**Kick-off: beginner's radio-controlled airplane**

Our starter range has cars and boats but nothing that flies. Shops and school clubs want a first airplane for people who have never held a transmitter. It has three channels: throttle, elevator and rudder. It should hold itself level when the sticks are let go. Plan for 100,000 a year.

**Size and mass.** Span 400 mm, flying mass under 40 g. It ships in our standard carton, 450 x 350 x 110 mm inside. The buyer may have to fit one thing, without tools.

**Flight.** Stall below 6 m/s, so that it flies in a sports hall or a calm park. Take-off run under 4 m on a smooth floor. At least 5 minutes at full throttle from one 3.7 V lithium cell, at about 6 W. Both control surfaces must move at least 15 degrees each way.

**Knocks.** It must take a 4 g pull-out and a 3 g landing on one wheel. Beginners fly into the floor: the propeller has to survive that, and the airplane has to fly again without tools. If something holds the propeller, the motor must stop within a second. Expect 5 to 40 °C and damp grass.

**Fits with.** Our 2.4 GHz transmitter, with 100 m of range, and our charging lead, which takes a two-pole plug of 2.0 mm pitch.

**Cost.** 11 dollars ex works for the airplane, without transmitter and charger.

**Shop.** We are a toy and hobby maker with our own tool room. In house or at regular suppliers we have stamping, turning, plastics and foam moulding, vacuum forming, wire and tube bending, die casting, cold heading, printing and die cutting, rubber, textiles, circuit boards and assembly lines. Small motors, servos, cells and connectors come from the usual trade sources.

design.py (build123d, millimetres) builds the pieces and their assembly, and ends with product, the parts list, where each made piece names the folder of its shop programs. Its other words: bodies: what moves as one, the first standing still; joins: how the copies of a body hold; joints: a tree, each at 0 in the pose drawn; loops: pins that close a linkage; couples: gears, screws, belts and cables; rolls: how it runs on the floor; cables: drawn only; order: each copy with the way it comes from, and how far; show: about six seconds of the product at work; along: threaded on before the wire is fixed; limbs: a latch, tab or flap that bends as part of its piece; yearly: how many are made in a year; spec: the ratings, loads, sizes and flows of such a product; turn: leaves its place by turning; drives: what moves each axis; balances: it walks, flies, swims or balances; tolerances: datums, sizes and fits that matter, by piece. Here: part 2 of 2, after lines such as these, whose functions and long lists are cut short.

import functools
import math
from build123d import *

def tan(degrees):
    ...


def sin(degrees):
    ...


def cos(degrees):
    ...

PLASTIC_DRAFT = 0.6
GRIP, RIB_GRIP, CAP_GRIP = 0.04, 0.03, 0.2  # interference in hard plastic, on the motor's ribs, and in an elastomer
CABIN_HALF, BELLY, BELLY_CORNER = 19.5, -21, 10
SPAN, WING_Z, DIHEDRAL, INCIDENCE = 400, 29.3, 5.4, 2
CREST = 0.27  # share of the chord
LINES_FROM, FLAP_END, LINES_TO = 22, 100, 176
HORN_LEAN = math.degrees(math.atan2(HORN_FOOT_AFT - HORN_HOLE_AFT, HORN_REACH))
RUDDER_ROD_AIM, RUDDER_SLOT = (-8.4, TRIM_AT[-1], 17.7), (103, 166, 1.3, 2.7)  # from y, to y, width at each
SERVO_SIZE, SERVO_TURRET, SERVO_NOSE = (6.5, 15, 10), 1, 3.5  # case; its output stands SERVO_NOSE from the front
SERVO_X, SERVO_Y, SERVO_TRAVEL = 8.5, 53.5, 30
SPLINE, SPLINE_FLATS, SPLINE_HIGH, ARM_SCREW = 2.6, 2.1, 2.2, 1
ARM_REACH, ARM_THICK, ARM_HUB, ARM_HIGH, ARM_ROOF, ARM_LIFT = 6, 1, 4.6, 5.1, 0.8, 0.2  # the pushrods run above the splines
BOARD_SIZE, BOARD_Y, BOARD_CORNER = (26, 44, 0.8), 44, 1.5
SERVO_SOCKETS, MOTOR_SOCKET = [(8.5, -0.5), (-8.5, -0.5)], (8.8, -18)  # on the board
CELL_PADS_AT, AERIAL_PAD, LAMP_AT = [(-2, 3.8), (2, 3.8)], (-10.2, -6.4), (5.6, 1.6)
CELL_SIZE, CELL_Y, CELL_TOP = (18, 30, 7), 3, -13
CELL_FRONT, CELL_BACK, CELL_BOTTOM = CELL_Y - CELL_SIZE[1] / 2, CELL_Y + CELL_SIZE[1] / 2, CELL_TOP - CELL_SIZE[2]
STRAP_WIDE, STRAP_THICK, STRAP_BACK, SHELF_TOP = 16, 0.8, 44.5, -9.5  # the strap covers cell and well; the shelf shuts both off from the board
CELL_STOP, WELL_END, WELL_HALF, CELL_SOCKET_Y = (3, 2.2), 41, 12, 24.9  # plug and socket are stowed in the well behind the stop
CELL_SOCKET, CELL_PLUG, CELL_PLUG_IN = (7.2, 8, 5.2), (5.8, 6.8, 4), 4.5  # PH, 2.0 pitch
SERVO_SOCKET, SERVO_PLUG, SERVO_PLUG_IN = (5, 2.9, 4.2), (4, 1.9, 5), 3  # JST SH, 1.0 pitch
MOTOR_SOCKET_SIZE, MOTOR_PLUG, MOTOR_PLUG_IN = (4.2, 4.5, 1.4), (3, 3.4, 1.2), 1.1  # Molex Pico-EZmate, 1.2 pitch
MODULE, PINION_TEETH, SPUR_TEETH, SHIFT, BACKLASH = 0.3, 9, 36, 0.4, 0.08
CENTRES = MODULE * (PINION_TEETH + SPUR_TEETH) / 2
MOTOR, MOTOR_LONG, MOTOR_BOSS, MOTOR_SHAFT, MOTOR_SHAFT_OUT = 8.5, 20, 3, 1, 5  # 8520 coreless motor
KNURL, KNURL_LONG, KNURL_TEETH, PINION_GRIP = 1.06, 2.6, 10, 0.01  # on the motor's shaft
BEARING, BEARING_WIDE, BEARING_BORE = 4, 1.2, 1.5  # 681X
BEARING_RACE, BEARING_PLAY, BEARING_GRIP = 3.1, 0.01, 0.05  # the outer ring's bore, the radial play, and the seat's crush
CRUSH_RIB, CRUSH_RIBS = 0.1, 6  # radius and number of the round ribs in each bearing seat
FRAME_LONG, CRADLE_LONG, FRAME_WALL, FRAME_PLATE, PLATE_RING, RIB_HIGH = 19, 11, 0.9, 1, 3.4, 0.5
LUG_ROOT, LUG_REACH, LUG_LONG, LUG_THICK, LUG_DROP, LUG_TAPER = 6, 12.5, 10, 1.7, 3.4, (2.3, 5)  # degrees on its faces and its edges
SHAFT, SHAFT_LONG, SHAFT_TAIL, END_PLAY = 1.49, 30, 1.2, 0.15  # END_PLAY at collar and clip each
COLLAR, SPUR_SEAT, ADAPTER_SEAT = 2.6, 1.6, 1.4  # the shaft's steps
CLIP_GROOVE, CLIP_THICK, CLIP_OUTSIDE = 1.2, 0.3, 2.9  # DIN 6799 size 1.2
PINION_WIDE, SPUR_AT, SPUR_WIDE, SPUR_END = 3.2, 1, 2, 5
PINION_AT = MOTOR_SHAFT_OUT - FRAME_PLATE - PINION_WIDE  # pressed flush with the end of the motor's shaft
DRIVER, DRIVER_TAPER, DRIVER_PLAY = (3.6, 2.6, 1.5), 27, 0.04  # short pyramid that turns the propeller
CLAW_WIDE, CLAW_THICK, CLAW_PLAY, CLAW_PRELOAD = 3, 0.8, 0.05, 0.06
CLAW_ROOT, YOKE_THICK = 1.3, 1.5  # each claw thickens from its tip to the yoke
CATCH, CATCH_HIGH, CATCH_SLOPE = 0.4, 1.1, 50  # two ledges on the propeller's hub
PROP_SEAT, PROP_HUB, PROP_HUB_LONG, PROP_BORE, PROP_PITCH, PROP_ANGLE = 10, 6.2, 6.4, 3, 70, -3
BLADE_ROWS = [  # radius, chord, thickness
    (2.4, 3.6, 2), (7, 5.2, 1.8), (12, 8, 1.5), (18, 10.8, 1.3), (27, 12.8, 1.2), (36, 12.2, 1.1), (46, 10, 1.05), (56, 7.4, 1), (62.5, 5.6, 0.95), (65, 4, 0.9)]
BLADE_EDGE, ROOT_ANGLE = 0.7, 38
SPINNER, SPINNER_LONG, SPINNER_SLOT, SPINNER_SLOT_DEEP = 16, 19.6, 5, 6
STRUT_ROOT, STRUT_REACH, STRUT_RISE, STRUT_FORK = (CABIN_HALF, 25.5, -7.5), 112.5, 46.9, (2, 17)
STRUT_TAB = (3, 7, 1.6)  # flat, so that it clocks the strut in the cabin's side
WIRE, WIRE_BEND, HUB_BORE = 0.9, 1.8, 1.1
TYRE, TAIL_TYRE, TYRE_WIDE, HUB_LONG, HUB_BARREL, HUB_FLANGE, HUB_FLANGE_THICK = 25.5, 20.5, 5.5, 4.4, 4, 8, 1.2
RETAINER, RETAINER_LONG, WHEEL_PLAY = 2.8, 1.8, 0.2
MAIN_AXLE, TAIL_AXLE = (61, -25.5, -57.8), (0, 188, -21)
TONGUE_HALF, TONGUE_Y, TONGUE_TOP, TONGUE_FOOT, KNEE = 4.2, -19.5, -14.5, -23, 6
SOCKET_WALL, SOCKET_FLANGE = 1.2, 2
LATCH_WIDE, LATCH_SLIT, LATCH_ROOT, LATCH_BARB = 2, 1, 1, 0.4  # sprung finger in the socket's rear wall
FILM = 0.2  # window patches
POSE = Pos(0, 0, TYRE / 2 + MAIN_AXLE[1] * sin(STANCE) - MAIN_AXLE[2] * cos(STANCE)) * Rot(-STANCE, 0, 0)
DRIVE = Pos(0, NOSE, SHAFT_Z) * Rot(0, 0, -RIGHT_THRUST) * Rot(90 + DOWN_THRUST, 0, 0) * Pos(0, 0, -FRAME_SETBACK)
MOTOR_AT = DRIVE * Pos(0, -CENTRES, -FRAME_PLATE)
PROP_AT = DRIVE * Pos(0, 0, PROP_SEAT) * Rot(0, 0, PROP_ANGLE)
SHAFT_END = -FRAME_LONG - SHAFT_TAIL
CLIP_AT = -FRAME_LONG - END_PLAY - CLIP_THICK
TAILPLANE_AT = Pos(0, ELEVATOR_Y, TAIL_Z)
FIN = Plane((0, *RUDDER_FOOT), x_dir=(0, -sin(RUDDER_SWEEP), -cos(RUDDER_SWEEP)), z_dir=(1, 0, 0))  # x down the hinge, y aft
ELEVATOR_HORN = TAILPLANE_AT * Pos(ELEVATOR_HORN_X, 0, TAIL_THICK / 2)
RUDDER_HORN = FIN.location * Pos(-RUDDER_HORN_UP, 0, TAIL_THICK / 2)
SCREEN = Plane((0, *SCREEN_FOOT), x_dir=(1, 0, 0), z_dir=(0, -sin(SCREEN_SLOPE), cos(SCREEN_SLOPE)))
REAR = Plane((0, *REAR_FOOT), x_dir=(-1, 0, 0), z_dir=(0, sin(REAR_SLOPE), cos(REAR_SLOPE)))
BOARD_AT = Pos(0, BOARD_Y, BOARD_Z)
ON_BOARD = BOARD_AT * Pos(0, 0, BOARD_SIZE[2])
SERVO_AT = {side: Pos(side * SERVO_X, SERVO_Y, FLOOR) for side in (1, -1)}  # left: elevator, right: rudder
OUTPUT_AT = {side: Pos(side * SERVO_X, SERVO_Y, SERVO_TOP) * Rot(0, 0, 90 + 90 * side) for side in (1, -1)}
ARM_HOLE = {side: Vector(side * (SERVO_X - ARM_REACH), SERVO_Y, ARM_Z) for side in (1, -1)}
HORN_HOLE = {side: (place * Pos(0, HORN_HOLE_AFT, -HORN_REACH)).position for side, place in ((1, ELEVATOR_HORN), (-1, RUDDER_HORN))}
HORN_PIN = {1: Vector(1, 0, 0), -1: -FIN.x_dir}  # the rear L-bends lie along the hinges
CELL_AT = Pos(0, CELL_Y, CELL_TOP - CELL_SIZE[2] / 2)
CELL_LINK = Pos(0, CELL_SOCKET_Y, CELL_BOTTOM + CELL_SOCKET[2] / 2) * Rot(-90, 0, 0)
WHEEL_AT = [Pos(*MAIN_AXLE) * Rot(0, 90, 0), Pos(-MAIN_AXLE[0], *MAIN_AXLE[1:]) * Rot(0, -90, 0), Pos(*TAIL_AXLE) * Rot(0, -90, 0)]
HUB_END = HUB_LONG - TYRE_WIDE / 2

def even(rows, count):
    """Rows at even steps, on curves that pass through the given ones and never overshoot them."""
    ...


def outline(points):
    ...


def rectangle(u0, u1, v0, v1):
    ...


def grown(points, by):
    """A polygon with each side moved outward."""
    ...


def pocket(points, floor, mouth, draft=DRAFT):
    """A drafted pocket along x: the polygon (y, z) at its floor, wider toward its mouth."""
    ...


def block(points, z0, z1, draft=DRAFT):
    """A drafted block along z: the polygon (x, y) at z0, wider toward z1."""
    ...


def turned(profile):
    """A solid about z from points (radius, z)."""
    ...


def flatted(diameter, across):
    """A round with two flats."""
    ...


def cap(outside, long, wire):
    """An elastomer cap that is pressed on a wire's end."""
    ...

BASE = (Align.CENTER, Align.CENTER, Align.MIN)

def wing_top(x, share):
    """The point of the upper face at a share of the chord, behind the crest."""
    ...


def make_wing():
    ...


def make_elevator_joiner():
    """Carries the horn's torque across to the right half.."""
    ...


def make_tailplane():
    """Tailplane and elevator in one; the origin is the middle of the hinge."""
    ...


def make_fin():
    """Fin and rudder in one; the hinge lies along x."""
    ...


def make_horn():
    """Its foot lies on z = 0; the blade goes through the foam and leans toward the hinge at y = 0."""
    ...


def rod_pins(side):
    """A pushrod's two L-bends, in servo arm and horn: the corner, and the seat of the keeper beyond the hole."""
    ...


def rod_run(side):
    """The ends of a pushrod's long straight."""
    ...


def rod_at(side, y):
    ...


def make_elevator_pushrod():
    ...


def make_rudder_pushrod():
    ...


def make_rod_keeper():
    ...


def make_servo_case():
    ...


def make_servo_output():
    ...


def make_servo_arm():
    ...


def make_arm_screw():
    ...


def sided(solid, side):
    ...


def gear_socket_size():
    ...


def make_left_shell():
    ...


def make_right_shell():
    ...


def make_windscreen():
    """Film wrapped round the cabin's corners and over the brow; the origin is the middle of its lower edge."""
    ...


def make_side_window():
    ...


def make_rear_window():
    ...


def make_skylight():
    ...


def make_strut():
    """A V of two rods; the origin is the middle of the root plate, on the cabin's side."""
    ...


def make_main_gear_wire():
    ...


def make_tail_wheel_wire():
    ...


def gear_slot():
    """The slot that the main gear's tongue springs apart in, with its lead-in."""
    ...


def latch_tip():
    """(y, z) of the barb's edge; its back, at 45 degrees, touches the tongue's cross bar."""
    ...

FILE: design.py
def latch_window():
    """The window over the barb and the two slits that free its finger."""
    (y, z), half, out, top = latch_tip(), LATCH_WIDE / 2, 3, gear_socket_size()[2] + 1
    back = LATCH_BARB + 0.15
    slits = [block(rectangle(x, x + LATCH_SLIT, y + LATCH_BARB, out), LATCH_ROOT, top, PLASTIC_DRAFT) for x in (half, -half - LATCH_SLIT)]
    return pocket([(y, z), (y + back, z + back), (out, z + back), (out, top), (y - 0.05, top)], -half, half, 0).fuse(*slits)


def make_gear_socket():
    """Its mouth is on z = 0."""
    wide, long, high = gear_socket_size()
    y, z = latch_tip()
    with BuildPart() as socket:
        add(block(grown(rectangle(-wide / 2, wide / 2, -long / 2, long / 2), -high * tan(PLASTIC_DRAFT)), 0, high - SOCKET_WALL, PLASTIC_DRAFT))
        with Locations((0, 0, high - SOCKET_WALL)):
            Box(wide + 2 * SOCKET_FLANGE, long + 0.5, SOCKET_WALL, align=BASE)
        add(gear_slot(), mode=Mode.SUBTRACT)
        add(pocket([(y, z), (y, z - 0.2), (y + 2 * LATCH_BARB, z - 2.2), (y + 2 * LATCH_BARB, z + 2 * LATCH_BARB)], -LATCH_WIDE / 2, LATCH_WIDE / 2, 0))
        add(latch_window(), mode=Mode.SUBTRACT)
    return socket.part


def tyre(diameter):
    """Round tread, dished on both sides; the hub's flange lies in the outer dish."""
    half, bore, dish = TYRE_WIDE / 2, HUB_BARREL / 2 + 0.02, HUB_FLANGE / 2 + 0.1
    shoulder, seat = diameter / 2 - half, HUB_END - HUB_FLANGE_THICK
    with BuildPart() as wheel:
        with BuildSketch(Plane.XZ):
            with BuildLine():
                Polyline((shoulder, half), (dish + 1, half), (dish, seat), (bore, seat), (bore, 0.7 - half), (dish - 0.4, 0.7 - half), (dish + 1, -half), (shoulder, -half))
                ThreePointArc((shoulder, -half), (diameter / 2, 0), (shoulder, half))
            make_face()
        revolve(axis=Axis.Z)
    return wheel.part


def make_main_tyre():
    return tyre(TYRE)


def make_tail_tyre():
    return tyre(TAIL_TYRE)


def make_wheel_hub():
    inner, seat, bore, barrel = -TYRE_WIDE / 2, HUB_END - HUB_FLANGE_THICK, HUB_BORE / 2, HUB_BARREL / 2
    with BuildPart() as hub:
        add(turned([(bore + 0.2, inner), (barrel - 0.4, inner), (barrel - 0.04, inner + 0.4), (barrel, seat), (HUB_FLANGE / 2, seat),
                    (HUB_FLANGE / 2 - 0.1, HUB_END), (bore, HUB_END), (bore, inner + 0.2)]))
    return hub.part


def make_wheel_retainer():
    return cap(RETAINER, RETAINER_LONG, WIRE)


# ---------------------------------------------------------------- propeller drive


def gear_face(teeth, shift, addendum):
    """Involute teeth of 20 degrees; the first points along x."""
    pitch = MODULE * teeth / 2
    base, tip, root = pitch * cos(20), pitch + MODULE * (addendum + shift), pitch - MODULE * (1.25 - shift)
    half = (MODULE * (math.pi / 2 + 2 * shift * tan(20)) - BACKLASH / 2) / (2 * pitch) + tan(20) - math.radians(20)

    def flank(radius, way, centre):
        roll = math.acos(min(base / radius, 1))
        angle = centre + way * (half - math.tan(roll) + roll)
        return Vector(radius * math.cos(angle), radius * math.sin(angle))

    edges, start, step = [], max(base, root + 0.04), 2 * math.pi / teeth
    for centre in (k * step for k in range(teeth)):
        rise, fall = ([flank(r, way, centre) for r in (root, start, (start + tip) / 2, tip)] for way in (-1, 1))
        edges += [Edge.make_line(*rise[:2]), Edge.make_three_point_arc(*rise[1:]), Edge.make_line(rise[3], fall[3]),
                  Edge.make_three_point_arc(*fall[:0:-1]), Edge.make_line(fall[1], fall[0]), Edge.make_line(fall[0], flank(root, -1, centre + step))]
    return Face(Wire(edges))


def make_pinion():
    with BuildPart() as pinion:
        extrude(gear_face(PINION_TEETH, SHIFT, 0.85), PINION_WIDE)
        with Locations(Plane.XY.reverse()):
            CounterSinkHole((MOTOR_SHAFT - PINION_GRIP) / 2, MOTOR_SHAFT / 2 + 0.1, counter_sink_angle=60)
    return pinion.part


def make_spur_gear():
    with BuildPart() as gear:
        with BuildSketch(Plane.XY.offset(SPUR_AT)):
            add(gear_face(SPUR_TEETH, -SHIFT, 1))
        extrude(amount=SPUR_WIDE)
        add(turned([(0, SPUR_AT + 1), (3.9, SPUR_AT + 1), (4.1, SPUR_AT + SPUR_WIDE), (0, SPUR_AT + SPUR_WIDE)]), mode=Mode.SUBTRACT)
        # the hub is pressed up to the shaft's collar
        add(turned([(0, SPUR_AT), (1.9, SPUR_AT), (1.9, SPUR_AT + 1), (1.8, SPUR_END), (0, SPUR_END)]))
        with Locations(Plane((0, 0, SPUR_AT), z_dir=(0, 0, -1))):
            CounterSinkHole((SPUR_SEAT - GRIP) / 2, SPUR_SEAT / 2 + 0.15, counter_sink_angle=60)
    return gear.part


def motor_room():
    """The cradle's bore: four ribs without draft grip the can lightly; the gaps between them run through the front plate and pass cooling air."""
    grip, loose = (MOTOR - RIB_GRIP) / 2, MOTOR / 2 + RIB_HIGH
    with BuildPart() as bore:
        add(turned([(0, -FRAME_PLATE), (PLATE_RING, -FRAME_PLATE), (PLATE_RING, 1), (loose, 1),
                    (loose + (FRAME_LONG + 2) * tan(PLASTIC_DRAFT), -FRAME_LONG - 1), (0, -FRAME_LONG - 1)]).rotate(Axis.Z, 45))
        for angle, half in ((0, 0.3), (90, 1.8), (180, 0.3), (270, 0.3)):
            add(block(rectangle(PLATE_RING - 1, loose + 1, -half, half), -FRAME_LONG - 2, 2, PLASTIC_DRAFT).rotate(Axis.Z, angle), mode=Mode.SUBTRACT)
        add(turned([(0, -FRAME_PLATE), (grip, -FRAME_PLATE), (grip, 0.6 - FRAME_LONG), (grip + 0.3, -FRAME_LONG - 1), (0, -FRAME_LONG - 1)]).rotate(Axis.Z, 45))
    return bore.part.moved(Pos(0, -CENTRES, 0))


def lug_section(x):
    thinner, shorter = ((x - LUG_ROOT) * tan(angle) for angle in LUG_TAPER)
    front, back, draft = LUG_THICK / 2 - thinner, LUG_THICK / 2 - thinner - LUG_LONG * tan(PLASTIC_DRAFT), LUG_LONG * tan(PLASTIC_DRAFT)
    return outline([(x, -LUG_DROP - front, -shorter), (x, -LUG_DROP + front, -shorter),
                    (x - draft, -LUG_DROP + back, shorter - LUG_LONG), (x - draft, -LUG_DROP - back, shorter - LUG_LONG)])


def lug(start):
    """The left lug from x = start outward: a wedge both ways."""
    return Solid.make_loft([lug_section(x) for x in (start, LUG_REACH)], ruled=True)


def make_gear_frame():
    tube, cradle, seat = BEARING / 2 + FRAME_WALL, MOTOR / 2 + RIB_HIGH + FRAME_WALL, BEARING / 2 + 0.04
    slope = tan(PLASTIC_DRAFT)
    with BuildPart() as frame:
        Cone(tube + FRAME_LONG * slope, tube, FRAME_LONG, align=BASE, rotation=(180, 0, 0))
        with Locations((0, -CENTRES)):
            Cone(cradle + 2 * CRADLE_LONG * slope, cradle + CRADLE_LONG * slope, CRADLE_LONG, align=BASE, rotation=(180, 0, 0))
        # lugs that are glued into the nose
        add([Solid.make_loft([lug_section(LUG_ROOT).mirror(Plane.YZ), lug_section(LUG_ROOT)], ruled=True), *(sided(lug(LUG_ROOT), side) for side in (1, -1))])
        add(motor_room(), mode=Mode.SUBTRACT)
        # the pilot for the motor's boss sets the gears' centres
        with Locations(Plane((0, -CENTRES, -FRAME_PLATE), z_dir=(0, 0, -1))):
            CounterSinkHole(MOTOR_BOSS / 2 + 0.01, MOTOR_BOSS / 2 + 0.2, counter_sink_angle=90)
        # seats for two 681X bearings: narrow ribs crush on each ring, none on the thin wall toward the motor; the shoulders touch the outer rings only
        for face in (Plane.XY, Plane((0, 0, -FRAME_LONG), x_dir=(1, 0, 0), z_dir=(0, 0, -1))):
            with BuildSketch(face):
                Circle(seat)
                with PolarLocations((BEARING - BEARING_GRIP) / 2 + CRUSH_RIB, CRUSH_RIBS):
                    Circle(CRUSH_RIB, mode=Mode.SUBTRACT)
            extrude(amount=-BEARING_WIDE, mode=Mode.SUBTRACT)
        front = [(0, 0), (seat + 0.06, 0), (seat - 0.14, -0.3), (seat - 0.35, -0.3), (seat - 0.35, -BEARING_WIDE)]
        add(turned([*front, (seat - 0.45, -FRAME_LONG / 2), *((r, -FRAME_LONG - z) for r, z in front[::-1])]), mode=Mode.SUBTRACT)
    return frame.part


def shaft_profile(journal=SHAFT):
    end, radius, neck, groove_end = SHAFT_END + SHAFT_LONG, journal / 2, CLIP_GROOVE / 2, CLIP_AT + CLIP_THICK + 0.05
    collar, spur, nose = COLLAR / 2, SPUR_SEAT / 2, ADAPTER_SEAT / 2
    return [(0, SHAFT_END), (neck, SHAFT_END), (radius, SHAFT_END + 0.2), (radius, CLIP_AT), (neck, CLIP_AT), (neck, groove_end), (radius, groove_end),
            (radius, END_PLAY), (collar - 0.25, END_PLAY), (collar, END_PLAY + 0.3), (collar, SPUR_AT), (spur, SPUR_AT),
            (spur, SPUR_END - 0.5), (nose, SPUR_END - 0.2), (nose, end - 0.3), (nose - 0.15, end), (0, end)]


def make_propeller_shaft():
    """Hardened, with a ground journal. Collar and clip set the end play; the spur gear passes over the adapter's thinner knurl onto its own."""
    with BuildPart() as shaft:
        add(turned(shaft_profile()))
    return shaft.part


def make_shaft_clip():
    with BuildPart() as clip:
        with BuildSketch():
            Circle(CLIP_OUTSIDE / 2)
            Circle(CLIP_GROOVE / 2, mode=Mode.SUBTRACT)
            Rectangle(1.01, CLIP_OUTSIDE, align=(Align.CENTER, Align.MAX), mode=Mode.SUBTRACT)
        extrude(amount=CLIP_THICK)
    return clip.part


def ring(outside, inside):
    with BuildPart() as race:
        Cylinder(outside / 2, BEARING_WIDE, align=BASE)
        Hole(inside / 2)
    return race.part


def make_bearing_outer():
    return ring(BEARING, BEARING_RACE)


def make_bearing_inner():
    # inner ring, balls and cage as one
    return ring(BEARING_RACE - BEARING_PLAY, BEARING_BORE)


def make_motor_can():
    with BuildPart() as can:
        radius = MOTOR / 2
        add(turned([(0, -MOTOR_LONG), (radius - 0.2, -MOTOR_LONG), (radius - 0.1, 1 - MOTOR_LONG), (radius, 1 - MOTOR_LONG), (radius, -0.3), (radius - 0.3, 0),
                    (MOTOR_BOSS / 2, 0), (MOTOR_BOSS / 2, 0.6), (0, 0.6)]))
        with Locations((0, 0, 0.6)):
            Hole((MOTOR_SHAFT + BEARING_PLAY) / 2, MOTOR_LONG - 2)
    return can.part


def make_motor_rotor():
    with BuildPart() as rotor:
        with Locations((0, 0, 2.65 - MOTOR_LONG)):
            Cylinder(MOTOR_SHAFT / 2, MOTOR_LONG - 2.65 + MOTOR_SHAFT_OUT, align=BASE)
        with BuildSketch(Plane.XY.offset(FRAME_PLATE + PINION_AT + (PINION_WIDE - KNURL_LONG) / 2)), PolarLocations(KNURL / 2 - 0.08, KNURL_TEETH):
            RegularPolygon(0.08, 3)
        extrude(amount=KNURL_LONG)
    return rotor.part


def driver(play=0.0):
    """The pyramid on the adapter, or with play its socket in the hub. It tapers enough for the hub to tip off it."""
    long, wide, high = DRIVER
    return block(grown(rectangle(-long / 2, long / 2, -wide / 2, wide / 2), play), 0, high + 2 * play, -DRIVER_TAPER)


def catch_level(y):
    """Height of the sloped ledge on the propeller's hub."""
    return CATCH_HIGH + (PROP_HUB / 2 + CATCH - y) / tan(CATCH_SLOPE)


def claw_profile():
    """(y, z) of a claw and its half of the yoke."""
    back, crest = SPUR_END - PROP_SEAT, PROP_HUB / 2 + CLAW_PLAY
    inside, outside = crest + CATCH, crest + CATCH + CLAW_THICK
    under, edge = (catch_level(y + CLAW_PRELOAD) for y in (inside, crest))
    return [(0, back), (inside + CLAW_ROOT, back), (outside, edge + 1.4), (inside + 0.25, edge + 1.4), (crest, edge + 0.2), (crest, edge), (inside, under),
            (inside, back + YOKE_THICK + 0.4), (inside - 0.4, back + YOKE_THICK), (0, back + YOKE_THICK)]


def make_propeller_adapter():
    """Two claws draw the hub onto a short pyramid. They hold about 14 N along the shaft, and 0.7 N at a blade's tip levers the propeller off.."""
    back, rim = SPUR_END - PROP_SEAT, PROP_HUB / 2
    with BuildPart() as adapter:
        add(turned([(0, back), (1.8, back), (1.8, -1), (0, -1)]).rotate(Axis.Z, 90))
        extrude(flatted(PROP_HUB, 2 * (rim - 0.6)), -1)
        add(driver())
        with BuildSketch(Plane.YZ):
            Polygon(*claw_profile(), align=None)
            mirror(about=Plane.YZ)
        extrude(amount=CLAW_WIDE / 2, both=True)
        bore = (ADAPTER_SEAT - GRIP) / 2
        add(turned([(0, back), (bore + 0.17, back), (bore, back + 0.3), (bore, 0), (0, 0)]), mode=Mode.SUBTRACT)
    return adapter.part


def hub_bore():
    """It cores the hub out from the front, down to the socket."""
    floor = DRIVER[2] + 2 * DRIVER_PLAY
    return turned([(0, floor), (PROP_BORE / 2 - 0.1, floor), (PROP_BORE / 2, PROP_HUB_LONG + 1), (0, PROP_HUB_LONG + 1)])


def blade_angle(radius):
    return min(math.degrees(math.atan(PROP_PITCH / (2 * math.pi * radius))), ROOT_ANGLE)


def blade_stations():
    """Radius, half the width seen from ahead, blade angle and thickness."""
    rows = even([(r, chord, thick, blade_angle(r) / 10) for r, chord, thick in BLADE_ROWS], 22)
    return [(r, chord / 2 * cos(10 * angle), 10 * angle, thick) for r, chord, thick, angle in rows]


def blade_section(radius, half, angle, thick):
    """Flat behind, cambered in front, thickest toward the leading edge at +y."""
    def spot(y, lift):
        return Vector(radius, y, PROP_HUB_LONG / 2 + y * tan(angle) + lift)

    edge, camber = BLADE_EDGE / 2, (thick / cos(angle) - BLADE_EDGE) / 0.75
    back, front = [spot(-half, edge), spot(-half, -edge), spot(half, -edge), spot(half, edge)], [spot(0.8 * half, edge + 0.9 * camber), spot(-0.3 * half, edge + 0.7 * camber)]
    return Wire([*(Edge.make_line(a, b) for a, b in zip(back, back[1:])), Edge.make_bezier(back[-1], *front, back[0])])


@functools.cache
def make_propeller():
    """Turns clockwise seen from behind; the hub's back is on z = 0."""
    blade = Solid.make_loft([blade_section(*s) for s in blade_stations()])
    with BuildPart() as propeller:
        add(turned([(0, 0), (PROP_HUB / 2 - 0.05, 0), (PROP_HUB / 2, PROP_HUB_LONG / 2), (PROP_HUB / 2 - 0.05, PROP_HUB_LONG), (0, PROP_HUB_LONG)]).rotate(Axis.Z, 90))
        add([blade, blade.rotate(Axis.Z, 180)])
        # ledges for the adapter's claws
        inside, outside = PROP_HUB / 2 - 0.6, PROP_HUB / 2 + CATCH
        ledge = pocket([(inside, 0), (outside, 0), (outside, CATCH_HIGH), (inside, catch_level(inside))], -CLAW_WIDE / 2, CLAW_WIDE / 2, 0)
        add([ledge, ledge.rotate(Axis.Z, 180)])
        add([driver(DRIVER_PLAY), hub_bore()], mode=Mode.SUBTRACT)
    return propeller.part


def spinner_hollows():
    outside, tip = claw_profile()[2]
    half, reach = CLAW_WIDE / 2 + 0.2, outside + CATCH
    return [turned([(0, -1), (PROP_HUB / 2 + 0.1, -1), (PROP_HUB / 2, PROP_HUB_LONG), (0, PROP_HUB_LONG)]).rotate(Axis.Z, 90),
            block(rectangle(-half, half, -reach, reach), tip + 0.4, -1),  # the claws spring open inside it
            block(rectangle(-SPINNER, SPINNER, -SPINNER_SLOT / 2, SPINNER_SLOT / 2), SPINNER_SLOT_DEEP, -1)]


def spinner_cone():
    with BuildPart() as cone:
        with BuildSketch(Plane.XZ):
            with BuildLine():
                Bezier((SPINNER / 2, 0), (SPINNER / 2 - 0.2, 8), (4.5, 15), (0.5, SPINNER_LONG))
                Polyline((0.5, SPINNER_LONG), (0, SPINNER_LONG), (0, 0), (SPINNER / 2, 0))
            make_face()
        revolve(axis=Axis.Z)
    return cone.part.solid().rotate(Axis.Z, 90)


def make_spinner():
    with BuildPart() as spinner:
        add(spinner_cone())
        add(spinner_hollows(), mode=Mode.SUBTRACT)
    return spinner.part


# ---------------------------------------------------------------- electrics


def make_flight_board():
    with BuildPart() as board:
        with BuildSketch():
            RectangleRounded(*BOARD_SIZE[:2], BOARD_CORNER)
        extrude(amount=BOARD_SIZE[2])
    return board.part


def make_cell():
    with BuildPart() as cell:
        Box(*CELL_SIZE)
        fillet(cell.edges().filter_by(Axis.Y), 1.5)
    return cell.part


def make_cell_strap():
    """A loop round cell, well and the shelf above them; it opens underneath. The origin is the cell's middle."""
    long, high = STRAP_BACK - CELL_FRONT, SHELF_TOP - CELL_BOTTOM
    with BuildPart() as strap:
        with BuildSketch(Plane.YZ), Locations(((long - CELL_SIZE[1]) / 2, (high - CELL_SIZE[2]) / 2)):
            RectangleRounded(long + 2 * STRAP_THICK, high + 2 * STRAP_THICK, STRAP_THICK)
            Rectangle(long, high, mode=Mode.SUBTRACT)
        extrude(amount=STRAP_WIDE / 2, both=True)
    return strap.part


def plug_body(size):
    """A plug along z with its keying rib."""
    with BuildPart() as plug:
        Box(*size, align=BASE)
        with Locations((0, size[1] / 2, 0)):
            Box(size[0] / 4, 0.5, size[2], align=BASE)
    return plug.part


def socket_body(size, plug, deep):
    """A socket on z = 0 with its mouth up."""
    with BuildPart() as socket:
        Box(*size, align=BASE)
        with Locations((0, 0, size[2] - deep)):
            add(plug_body((plug[0] - GRIP, *plug[1:])), mode=Mode.SUBTRACT)
    return socket.part


def endwise(size):
    return size[0], size[2], size[1]


def make_cell_socket():
    return socket_body(endwise(CELL_SOCKET), endwise(CELL_PLUG), CELL_PLUG_IN)


def make_cell_plug():
    return plug_body(endwise(CELL_PLUG))


def make_servo_socket():
    return socket_body(SERVO_SOCKET, SERVO_PLUG, SERVO_PLUG_IN)


def make_servo_plug():
    return plug_body(SERVO_PLUG)


def make_motor_socket():
    return socket_body(MOTOR_SOCKET_SIZE, MOTOR_PLUG, MOTOR_PLUG_IN)


def make_motor_plug():
    return plug_body(MOTOR_PLUG)


if __name__ == "__main__":
    strut, horn, hub, retainer, main_tyre, side_window = make_strut(), make_horn(), make_wheel_hub(), make_wheel_retainer(), make_main_tyre(), make_side_window()
    outer, inner, case, output, arm, screw = make_bearing_outer(), make_bearing_inner(), make_servo_case(), make_servo_output(), make_servo_arm(), make_arm_screw()
    servo_socket, servo_plug, keeper = make_servo_socket(), make_servo_plug(), make_rod_keeper()
    bearings = [DRIVE * Pos(0, 0, z) for z in (-BEARING_WIDE, -FRAME_LONG)]
    assembly = Compound(children=[
        POSE * make_left_shell(),  # Left shell-1
        POSE * make_right_shell(),  # Right shell-1
        POSE * make_wing(),  # Wing-1
        POSE * TAILPLANE_AT * make_tailplane(),  # Tailplane-1
        POSE * TAILPLANE_AT * make_elevator_joiner(),  # Elevator joiner-1
        POSE * FIN.location * make_fin(),  # Fin-1
        *[POSE * Pos(side * STRUT_ROOT[0], *STRUT_ROOT[1:]) * Rot(0, 0, 90 - 90 * side) * strut for side in (1, -1)],  # Strut
        POSE * SCREEN.location * make_windscreen(),  # Windscreen-1
        *[POSE * Plane.YZ.offset(x).location * side_window for x in (CABIN_HALF, -CABIN_HALF - FILM)],  # Side window
        POSE * REAR.location * make_rear_window(),  # Rear window-1
        POSE * make_skylight(),  # Skylight-1
        POSE * DRIVE * make_gear_frame(),  # Gear frame-1
        POSE * MOTOR_AT * make_motor_can(),  # Motor can-1
        POSE * MOTOR_AT * make_motor_rotor(),  # Motor rotor-1
        POSE * DRIVE * Pos(0, -CENTRES, PINION_AT) * Rot(0, 0, 90) * make_pinion(),  # Pinion-1
        POSE * DRIVE * Rot(0, 0, -90 + 180 / SPUR_TEETH) * make_spur_gear(),  # Spur gear-1
        *[POSE * place * outer for place in bearings],  # Bearing outer
        *[POSE * place * inner for place in bearings],  # Bearing inner
        POSE * DRIVE * make_propeller_shaft(),  # Propeller shaft-1
        POSE * DRIVE * Pos(0, 0, CLIP_AT) * make_shaft_clip(),  # Shaft clip-1
        POSE * PROP_AT * make_propeller_adapter(),  # Propeller adapter-1
        POSE * PROP_AT * make_propeller(),  # Propeller-1
        POSE * PROP_AT * make_spinner(),  # Spinner-1
        POSE * BOARD_AT * make_flight_board(),  # Flight board-1
        *[POSE * ON_BOARD * Pos(*spot) * servo_socket for spot in SERVO_SOCKETS],  # Servo socket
        *[POSE * ON_BOARD * Pos(*spot, SERVO_SOCKET[2] - SERVO_PLUG_IN) * servo_plug for spot in SERVO_SOCKETS],  # Servo plug
        POSE * ON_BOARD * Pos(*MOTOR_SOCKET) * make_motor_socket(),  # Motor socket-1
        POSE * ON_BOARD * Pos(*MOTOR_SOCKET, MOTOR_SOCKET_SIZE[2] - MOTOR_PLUG_IN) * make_motor_plug(),  # Motor plug-1
        *[POSE * place * case for place in SERVO_AT.values()],  # Servo case
        *[POSE * place * output for place in OUTPUT_AT.values()],  # Servo output
        *[POSE * place * arm for place in OUTPUT_AT.values()],  # Servo arm

        *[POSE * place * Pos(0, 0, SPLINE_HIGH + ARM_ROOF) * screw for place in OUTPUT_AT.values()],  # Arm screw
        POSE * make_elevator_pushrod(),  # Elevator pushrod-1
        POSE * make_rudder_pushrod(),  # Rudder pushrod-1
        *[POSE * seat.location * keeper for side in (1, -1) for _, seat in rod_pins(side)],  # Rod keeper
        *[POSE * place * horn for place in (ELEVATOR_HORN, RUDDER_HORN)],  # Horn
        POSE * CELL_AT * make_cell(),  # Cell-1
        POSE * CELL_AT * make_cell_strap(),  # Cell strap-1
        POSE * CELL_LINK * make_cell_socket(),  # Cell socket-1
        POSE * CELL_LINK * Pos(0, 0, CELL_SOCKET[1] - CELL_PLUG_IN) * make_cell_plug(),  # Cell plug-1
        POSE * Pos(0, TONGUE_Y, BELLY) * make_gear_socket(),  # Gear socket-1
        POSE * make_main_gear_wire(),  # Main gear wire-1
        POSE * make_tail_wheel_wire(),  # Tail wheel wire-1
        *[POSE * place * main_tyre for place in WHEEL_AT[:2]],  # Main tyre
        POSE * WHEEL_AT[2] * make_tail_tyre(),  # Tail tyre-1
        *[POSE * place * hub for place in WHEEL_AT],  # Wheel hub
        *[POSE * place * Pos(0, 0, HUB_END + WHEEL_PLAY) * retainer for place in WHEEL_AT],  # Wheel retainer
    ])

# ---------------------------------------------------------------- product


def made(name, material, finish, **more):
    return {name: {"folder": name.lower().replace(" ", "_"), "material": material, "finish": finish, **more}}


def bought(name, what, material, finish, grams, **more):
    return {name: {"bought": what, "material": material, "finish": finish, "grams": grams, **more}}


def at(point, place=Pos()):
    return [round(v, 3) for v in (POSE * place * Pos(Vector(point))).position]


def way(direction, place=Pos()):
    return [round(v, 5) for v in (POSE * place * Pos(Vector(direction))).position - (POSE * place).position]


def hinge(name, body, place, axis, **more):
    return {"name": name, "type": "hinge", "on": "airframe", "moves": body, "at": at((0, 0, 0), place), "axis": way(axis, place), **more}


def put(copies, direction, travel, place=Pos(), **more):
    return {"put": copies if isinstance(copies, list) else [copies], "from": way(direction, place), "travel": travel, **more}


def lead(diameter, finish, *points):
    """A wire on the airframe through (place, direction) pairs."""
    return {"d": diameter, "finish": finish, "through": [["airframe", at(p), way(Vector(d).normalized())] for p, d in points]}


MOTOR_NAME = "coreless DC motor 8520, 3.7 V 1.5 A, 30000 rpm loaded, knurled shaft"
SERVO_NAME = "micro servo 1.3 g, 3.7 V 0.15 A, 0.018 N m, with potentiometer"
BEARING_NAME = "ball bearing 681X, 1.5 x 4 x 1.2"
X, Y, Z = (1, 0, 0), (0, 1, 0), (0, 0, 1)
HORN_WAY = (0, sin(HORN_LEAN), cos(HORN_LEAN))
ROD_WAY = {side: (rod_run(side)[1] - rod_run(side)[0]).normalized() for side in (1, -1)}
ROD_POKE = 11  # degrees that the rudder pushrod is tipped to enter its slot
LINK_Z, PLUG_BACK = CELL_LINK.position.Z, CELL_SOCKET_Y + CELL_SOCKET[1] - CELL_PLUG_IN + CELL_PLUG[1]
RED, BLACK, WHITE = "red plastic", "black plastic", "white plastic"

product = {
    "name": "Trainstar Mini foam trainer airplane",
    "yearly": 100000,
    "pieces": {
        **made("Left shell", "foam", "white plastic"),
        **made("Right shell", "foam", "white plastic"),
        **made("Wing", "foam", "white plastic"),
        **made("Tailplane", "foam", "white plastic"),
        **made("Fin", "foam", "white plastic"),
        **made("Strut", "PA6-GF30", "black plastic"),
        **made("Windscreen", "PVC", "#2b2b2e plastic", flexible=True),
        **made("Side window", "PVC", "#2b2b2e plastic"),
        **made("Rear window", "PVC", "#2b2b2e plastic"),
        **made("Skylight", "PVC", "#2b2b2e plastic"),
        **made("Gear frame", "PBT-GF30", "black plastic"),
        **made("Pinion", "PA6", "white plastic"),
        **made("Spur gear", "acetal (POM)", "white plastic"),
        **made("Propeller shaft", "stainless steel 420", "stainless steel"),
        **made("Propeller adapter", "acetal (POM)", "white plastic"),
        **made("Propeller", "PA6", "black plastic"),
        **made("Spinner", "foam", "#d9232b plastic"),
        **made("Flight board", "FR4", "green plastic"),
        **made("Servo arm", "PA6", "white plastic"),
        **made("Elevator pushrod", "stainless spring steel 301", "stainless steel", flexible=True),
        **made("Rudder pushrod", "stainless spring steel 301", "stainless steel", flexible=True),
        **made("Rod keeper", "TPU", "black plastic"),
        **made("Elevator joiner", "stainless spring steel 301", "stainless steel"),
        **made("Horn", "PA6", "black plastic"),
        **made("Gear socket", "ABS", "white plastic"),
        **made("Main gear wire", "stainless spring steel 301", "stainless steel", flexible=True),
        **made("Tail wheel wire", "stainless spring steel 301", "stainless steel"),
        **made("Main tyre", "foam", "black rubber"),
        **made("Tail tyre", "foam", "black rubber"),
        **made("Wheel hub", "ABS", "black plastic"),
        **made("Wheel retainer", "TPU", "black plastic"),
        **bought("Motor can", MOTOR_NAME, "steel", "steel", 4.7),
        **bought("Motor rotor", MOTOR_NAME, "steel", "steel", 0.14),
        **bought("Bearing outer", BEARING_NAME, "steel", "steel", 0.045),
        **bought("Bearing inner", BEARING_NAME, "steel", "steel", 0.035),
        **bought("Shaft clip", "E-clip DIN 6799 size 1.2", "spring steel", "blackened steel", 0.01),
        **bought("Servo case", SERVO_NAME, "ABS", "#22304a plastic", 1.2),
        **bought("Servo output", SERVO_NAME, "acetal (POM)", "white plastic", 0.1,
                 threads=[{"male": False, "d": ARM_SCREW, "pitch": 0.25, "from": [0, 0, SPLINE_HIGH], "to": [0, 0, SPLINE_HIGH - 3.2]}]),
        **bought("Arm screw", "pan head screw 1 x 3, cross recess, thread-forming for plastics", "steel", "zinc steel", 0.03,
                 threads=[{"male": True, "d": ARM_SCREW, "pitch": 0.25, "from": [0, 0, 0], "to": [0, 0, -3]}]),
        **bought("Cell", "LiPo pouch cell 701830, 3.7 V 180 mAh, 10C steady and 20C in bursts, with protection circuit and lead", "aluminium", "#c8cacc plastic", 4.9),
        **bought("Cell strap", "hook-and-loop strap 16 x 160", "fabric", "black fabric", 0.55),
        **bought("Cell socket", "in-line socket PH 2.0 with solid pins, 2 poles, 4.5 A", "PA6", "white plastic", 0.15),
        **bought("Cell plug", "plug PH 2.0, 2 poles, 4.5 A", "PA6", "white plastic", 0.1),
        **bought("Servo socket", "socket JST BM03B-SRSS-TB, 3 poles, 1 A", "PA6", "#e8dfc8 plastic", 0.07),
        **bought("Servo plug", "plug JST SHR-03V-S, 1 A", "PA6", "white plastic", 0.04),
        **bought("Motor socket", "socket Molex Pico-EZmate 78171-0002, 2 poles, 3 A", "PA6", "#e8dfc8 plastic", 0.03),
        **bought("Motor plug", "plug Molex Pico-EZmate 78172-0002, 3 A", "PA6", "white plastic", 0.02),
    },
    "bodies": {
        "airframe": ["Left shell-1"],
        "propeller": ["Propeller shaft-1", "Shaft clip-1", "Bearing inner-1", "Bearing inner-2", "Spur gear-1", "Propeller adapter-1", "Propeller-1", "Spinner-1"],
        "motor rotor": ["Motor rotor-1", "Pinion-1"],
        "elevator arm": ["Servo output-1", "Servo arm-1", "Arm screw-1"],
        "rudder arm": ["Servo output-2", "Servo arm-2", "Arm screw-2"],
        "elevator rod": ["Elevator pushrod-1", "Rod keeper-1", "Rod keeper-2"],
        "rudder rod": ["Rudder pushrod-1", "Rod keeper-3", "Rod keeper-4"],
        "left wheel": ["Wheel hub-1", "Main tyre-1"],
        "right wheel": ["Wheel hub-2", "Main tyre-2"],
        "tail wheel": ["Wheel hub-3", "Tail tyre-1"],
    },
    "joins": [
        # foam is bonded wet, with a flexible adhesive made for EPP that lets the pieces slide home; the window patches are self-adhesive.
        # The wing's bond is slit to reach board and servos, and the nose's seam to change the drive
        ["Left shell-1", "Right shell-1", "glue"],
        *([copy, side, "glue"] for side in ("Left shell-1", "Right shell-1")
          for copy in ("Wing-1", "Tailplane-1", "Fin-1", "Gear frame-1", "Flight board-1", "Gear socket-1", "Tail wheel wire-1", "Windscreen-1", "Rear window-1")),
        *([f"{piece}-{k}", side, "glue"] for k, side in ((1, "Left shell-1"), (2, "Right shell-1")) for piece in ("Strut", "Side window")),
        *([copy, "Wing-1", "glue"] for copy in ("Strut-1", "Strut-2", "Skylight-1")),
        ["Elevator joiner-1", "Tailplane-1", "glue"], ["Horn-1", "Tailplane-1", "glue"], ["Horn-2", "Fin-1", "glue"], ["Cell strap-1", "Left shell-1", "glue"],
        *([copy, "Gear frame-1", "press"] for copy in ("Bearing outer-1", "Bearing outer-2", "Motor can-1")),
        ["Motor can-1", "Gear frame-1", "glue"],  # a drop of epoxy between the ribs keeps the warm motor from creeping
        # spur gear, adapter and pinion sit on knurls; the gear stops on the shaft's collar, and the adapter on the gear
        *([copy, "Propeller shaft-1", "press"] for copy in ("Spur gear-1", "Propeller adapter-1")),
        ["Pinion-1", "Motor rotor-1", "press"], ["Shaft clip-1", "Propeller shaft-1", "snap"],
        ["Propeller-1", "Propeller adapter-1", "snap"], ["Spinner-1", "Propeller-1", "glue"],
        *([f"Servo case-{k}", "Flight board-1", "glue"] for k in (1, 2)),
        *([copy, "Flight board-1", "solder"] for copy in ("Servo socket-1", "Servo socket-2", "Motor socket-1")),
        # the plugs hold by their sprung contacts and the housings' own detents
        *([f"{kind} plug-{k}", f"{kind} socket-{k}", "press"] for kind, k in (("Servo", 1), ("Servo", 2), ("Motor", 1), ("Cell", 1))),
        ["Cell socket-1", "Cell strap-1", "rests"],  # it hangs on its lead; with the strap open, plug and socket come 30 mm out of the belly, where both are gripped
        *([f"Rod keeper-{k}", rod, "press"] for rod, ends in (("Elevator pushrod-1", (1, 2)), ("Rudder pushrod-1", (3, 4))) for k in ends),
        ["Main gear wire-1", "Gear socket-1", "snap"],
        ["Main gear wire-1", "Gear socket-1", "clamp"],  # the tongue's legs spring outward against the slot's ends
        *([f"Wheel retainer-{k}", wire, "press"] for k, wire in ((1, "Main gear wire-1"), (2, "Main gear wire-1"), (3, "Tail wheel wire-1"))),
        *([f"Wheel hub-{k}", copy, "glue"] for k, copy in ((1, "Main tyre-1"), (2, "Main tyre-2"), (3, "Tail tyre-1"))),
    ],
    "joints": [
        hinge("propeller", "propeller", DRIVE, Z),
        hinge("motor", "motor rotor", MOTOR_AT, Z),
        hinge("elevator servo", "elevator arm", OUTPUT_AT[1], Z, range=[-SERVO_TRAVEL, SERVO_TRAVEL]),
        hinge("rudder servo", "rudder arm", OUTPUT_AT[-1], Z, range=[-SERVO_TRAVEL, SERVO_TRAVEL]),
        # at both ends of a rod, an L-bend swivels in a hole 0.1 larger than the wire
        *({"name": f"{surface} rod", "type": "ball", "on": f"{surface} arm", "moves": f"{surface} rod", "at": at(ARM_HOLE[side]), "axis": way(Z),
           "range": {"tilt": [-8, 8], "lean": [-8, 8], "turn": [-35, 35]}} for surface, side in (("elevator", 1), ("rudder", -1))),
        *(hinge(name, name, Pos(place.position), X) for name, place in zip(("left wheel", "right wheel", "tail wheel"), WHEEL_AT)),
    ],
    # elevator and rudder bend at a web of their own foam; the servos use -17 to 20 and -22 to 24 degrees of these ranges
    "limbs": [
        {"name": "elevator", "of": "Tailplane-1", "box": [[-75, 0, -3], [75, 25, 3]], "at": at((0, 0, 0), TAILPLANE_AT), "axis": way(X), "range": [-24, 24], "with": ["Horn-1", "Elevator joiner-1"]},
        {"name": "rudder", "of": "Fin-1", "box": [[-65, 0, -3], [15, 25, 3]], "at": at((0, 0, 0), FIN.location), "axis": way(X, FIN.location), "range": [-26, 26], "with": ["Horn-2"]},
    ],
    "loops": [{"between": [f"{surface} rod", surface], "type": "ball", "at": at(HORN_HOLE[side])} for surface, side in (("elevator", 1), ("rudder", -1))],
    "couples": [{"follows": "motor", "drive": "propeller", "ratio": -SPUR_TEETH / PINION_TEETH, "between": ["Pinion-1", "Spur gear-1"]}],
    "drives": [
        # at 1.5 A it gives 0.36 N of thrust standing, at 6700 rpm, and runs up to 7500 rpm in flight; the peak is at the 3 A that the board allows for a run-up
        {"joint": "propeller", "by": ["Motor can-1", "Motor rotor-1"], "rated": 0.0036, "peak": 0.0075, "speed": 45000},
        {"joint": "elevator servo", "by": ["Servo case-1", "Servo output-1"], "rated": 0.01, "peak": 0.018, "speed": 600},
        {"joint": "rudder servo", "by": ["Servo case-2", "Servo output-2"], "rated": 0.01, "peak": 0.018, "speed": 600},
    ],
    "balances": True,
    "rolls": {"along": [0, -1, 0], "wheels": [["left wheel", "Main tyre-1"], ["right wheel", "Main tyre-2"], ["tail wheel", "Tail tyre-1"]]},
    # Rails:  cell, 3.7 V, 1.8 A steady and 3.6 A in bursts: AWG 26 leads, PH plug and socket of 4.5 A, J1. It feeds motor and servos.
    #         The plug is the only switch; the cell's protection circuit opens at 4.5 A, on a short only.
    #         3.0 V, 40 mA, from regulator U4: processor U1, radio U2, six-axis sensor U3, lamp D2, which shines down the strap's rear slot.
    # Motor:  switched by Q1 with flyback diode D1, through J2 (3 A) and two AWG 28 wires. U1 reads its current at shunt R9 and trims the pulse width:
    #         3 A for 0.2 s at most (3.34 A from the cell), then 1.5 A, or 1.45 A while both servos run (1.79 A from the cell).
    #         If that current flows at under 60 % pulse width for 0.5 s, the propeller is blocked: the motor alone stops, until the throttle is closed.
    #         It also stops on loss of signal and at 3.1 V.
    # Servos: 0.15 A each, pulses from U1, through J3 (elevator) and J4 (rudder) and three wires each. Their potentiometers are inside.
    # Aerial: 31 mm of wire on J5.
    "cables": [
        *(lead(0.8, finish, ((MOTOR_AT * Pos(2 * pole, 1.5, -MOTOR_LONG)).position, Y), ((7.5 + 0.6 * pole, -16, -3), Y), ((MOTOR_SOCKET[0] + 0.6 * pole, 18, -1.5), Y),
               ((ON_BOARD * Pos(MOTOR_SOCKET[0] + 0.6 * pole, MOTOR_SOCKET[1], MOTOR_SOCKET_SIZE[2] - MOTOR_PLUG_IN + MOTOR_PLUG[2])).position, (0, 0, -1)))
          for pole, finish in ((-1, RED), (1, BLACK))),
        *(lead(0.5, finish, ((x + pole, SERVO_Y - SERVO_NOSE, 2.4), (0, -1, 0)),
               ((ON_BOARD * Pos(x + pole, y, SERVO_SOCKET[2] - SERVO_PLUG_IN + SERVO_PLUG[2])).position, (0, 0, -1)))
          for x, y in SERVO_SOCKETS for pole, finish in ((-1, WHITE), (0, RED), (1, BLACK))),
        # the cell's lead runs down the left of the well and turns into the plug
        *(lead(1, finish, ((6.3 - 0.6 * pole, CELL_BACK, LINK_Z), Y), ((8.2 - 0.6 * pole, PLUG_BACK - 1, LINK_Z), Y),
               ((4.1 + 0.2 * pole, PLUG_BACK + 4.1 - 0.7 * pole, LINK_Z), (-1, 0, 0)), ((pole, PLUG_BACK, LINK_Z), (0, -1, 0)))
          for pole, finish in ((-1, RED), (1, BLACK))),
        # the socket's lead, 65 long, loops under the board, passes the strap and runs up the right of the well
        *(lead(1, finish, ((BOARD_AT * Pos(*spot)).position, (0, 0, -1)), ((spot[0], 52, -12.5), Y), ((-5.5 + 0.6 * pole, 56.4 + 0.8 * pole, -14), (-1, 0, 0)),
               ((-10.2 - 0.6 * pole, 51, -15.2), (0, -1, 0)), ((-10.2 - 0.6 * pole, WELL_END - 1, -15.2), (0, -1, 0)), ((-8.1 - 0.6 * pole, CELL_SOCKET_Y + 1, LINK_Z), (0, -1, 0)),
               ((-4.1 + 0.2 * pole, CELL_SOCKET_Y - 4.1 - 0.7 * pole, LINK_Z), X), ((pole, CELL_SOCKET_Y, LINK_Z), Y))
          for pole, spot, finish in zip((-1, 1), CELL_PADS_AT, (RED, BLACK))),
        lead(0.5, WHITE, ((ON_BOARD * Pos(*AERIAL_PAD)).position, Z), ((-13.8, 43, 0), Y), ((-13.8, 64, 0), Y)),
    ],
    "order": [
        {"group": "motor", "steps": [{"put": ["Motor can-1", "Motor rotor-1"]}]},
        {"group": "shaft", "steps": [{"put": ["Propeller shaft-1"]}, put("Spur gear-1", Z, 16, DRIVE), put("Propeller adapter-1", Z, 12, DRIVE)]},
        {"group": "drive", "steps": [
            {"put": ["Gear frame-1"]},
            put(["Bearing outer-1", "Bearing inner-1"], Z, 6, DRIVE),
            put(["Bearing outer-2", "Bearing inner-2"], (0, 0, -1), 6, DRIVE),
            put("@motor", (0, 0, -1), 26, DRIVE),
            put("Pinion-1", Z, 8, DRIVE),
            put("@shaft", Z, 22, DRIVE),
            put("Shaft clip-1", Y, 6, DRIVE)]},
        *({"group": f"servo {k}", "steps": [{"put": [f"Servo case-{k}", f"Servo output-{k}"]}]} for k in (1, 2)),
        {"group": "flight unit", "steps": [
            {"put": ["Flight board-1"]},
            put(["Servo socket-1", "Servo socket-2", "Motor socket-1"], Z, 10),
            put("@servo 1", Z, 10), put("@servo 2", Z, 10),
            put(["Servo plug-1", "Servo plug-2"], Z, 10)]},
        *({"group": f"wheel {k}", "steps": [{"put": [copy]}, put(f"Wheel hub-{k}", Z, 10, place)]}
          for k, copy, place in zip((1, 2, 3), ("Main tyre-1", "Main tyre-2", "Tail tyre-1"), WHEEL_AT)),
        {"group": "main gear", "steps": [
            {"put": ["Main gear wire-1"]},
            *(put(copy, Z, 12, place) for k, place in zip((1, 2), WHEEL_AT) for copy in (f"@wheel {k}", f"Wheel retainer-{k}"))]},
        {"group": "tailplane", "steps": [{"put": ["Tailplane-1"]}, put("Elevator joiner-1", (0, 0, -1), 5), put("Horn-1", HORN_WAY, 18, ELEVATOR_HORN)]},
        {"group": "fin", "steps": [{"put": ["Fin-1"]}, put("Horn-2", HORN_WAY, 18, RUDDER_HORN)]},
        {"group": "cell link", "steps": [{"put": ["Cell socket-1"]}, put("Cell plug-1", Y, 8)]},
        # each pushrod goes through its slot while its shell lies open: the rudder's from outside, the elevator's from inside
        {"group": "right half", "steps": [
            {"put": ["Right shell-1"]},
            put("Rudder pushrod-1", ROD_WAY[-1].rotate(Axis.X, ROD_POKE), 90, turn={"at": at(rod_at(-1, RUDDER_SLOT[0] + 16)), "axis": way(X), "angle": ROD_POKE})]},
        {"put": ["Left shell-1"]},
        {"put": ["Elevator pushrod-1"], "path": [way(ROD_WAY[1] * -37.5), way((-30, 0, 0))]},
        # the cell goes in with them, to centre the servos
        *(put(copy, (-1, 0, 0), 30) for copy in ("@drive", "Gear socket-1", "Tail wheel wire-1", "Cell strap-1", "@flight unit", "Cell-1", "@cell link")),
        put("Motor plug-1", Z, 4),
        put("@right half", (-1, 0, 0), 30),
        # each rod's end is sprung aside while its surface goes on, and then let into the horn
        put("@tailplane", Y, 50, aside={"Elevator pushrod-1": way(HORN_PIN[1] * -3)}),
        put("@fin", Z, 20, aside={"Rudder pushrod-1": way((-3, 0, 0))}),
        # each arm comes down on its spline and its rod's front end at once
        *(step for k, side in ((1, 1), (2, -1)) for step in (
            put(f"Rod keeper-{2 * k}", HORN_PIN[side], 5),
            put(f"Servo arm-{k}", Z, 35),
            put(f"Arm screw-{k}", Z, 35),
            put(f"Rod keeper-{2 * k - 1}", Z, 35))),
        put("Windscreen-1", Z, 40, SCREEN.location),
        put("Rear window-1", Z, 10, REAR.location),
        *(put(f"Side window-{k}", (side, 0, 0), 10) for k, side in ((1, 1), (2, -1))),
        put("Wing-1", Z, 20),
        *({"put": [f"Strut-{k}"], "path": [way((side * (STRUT_TAB[0] + 0.3), 0, 0)), way((0, 0, -15))]} for k, side in ((1, 1), (2, -1))),
        put("Skylight-1", Z, 10),
        put("@wheel 3", Z, 12, WHEEL_AT[2]),
        put("Wheel retainer-3", Z, 8, WHEEL_AT[2]),
        put("Propeller-1", Z, 10, DRIVE),
        put("Spinner-1", Z, 10, DRIVE),
        put("@main gear", (0, 0, -1), 12),
    ],
    "show": [
        {"move": {"elevator servo": SERVO_TRAVEL}, "seconds": 0.5},
        {"move": {"elevator servo": -SERVO_TRAVEL}, "seconds": 0.7},
        {"move": {"elevator servo": 0, "rudder servo": SERVO_TRAVEL}, "seconds": 0.5},
        {"move": {"rudder servo": -SERVO_TRAVEL}, "seconds": 0.7},
        {"move": {"rudder servo": 0, "propeller": 720}, "seconds": 0.9},
        {"move": {"propeller": 3600, "roll": 200}, "seconds": 1.6, "steady": True},
        {"move": {"propeller": 6120, "roll": 420, "elevator servo": SERVO_TRAVEL}, "seconds": 1.2, "steady": True},
    ],
    # the pinion's bore stays under the motor's knurl, also when the nylon is warm and damp; the seats' ribs always reach the bearings
    "tolerances": {
        "Pinion": {"features": [{"at": [0, 0, PINION_WIDE / 2], "size": [-0.05, 0.04]}]},
        "Gear frame": {"features": [{"at": [0, 0, z], "size": [-BEARING_GRIP, BEARING_GRIP]} for z in (-BEARING_WIDE / 2, BEARING_WIDE / 2 - FRAME_LONG)]},
    },
    # 33 g is an estimate from the parts.
    # With the foam as it is charged, the airplane weighs 35 g and balances at 28 % of the chord, ahead of its neutral point at 43 %
    "spec": {
        "grams": 33, "size": [310, SPAN, None], "volts": 3.7, "watts": 6,
        "loads": [
            {"joint": "propeller", "newton_metres": 0.0075},
            {"on": "Propeller-1", "newtons": 0.4, "way": way(Z, DRIVE), "at": at((0, 0, PROP_HUB_LONG / 2), PROP_AT)},  # thrust
            {"on": "Wing-1", "newtons": 1.3, "way": way(Z), "at": at(wing_top(FLAP_END, CREST))},  # a pull-out at 4 g
            {"on": "Main tyre-1", "newtons": 1, "way": Z, "at": at(MAIN_AXLE)},  # a landing at 3 g on one wheel
        ],
    },
}
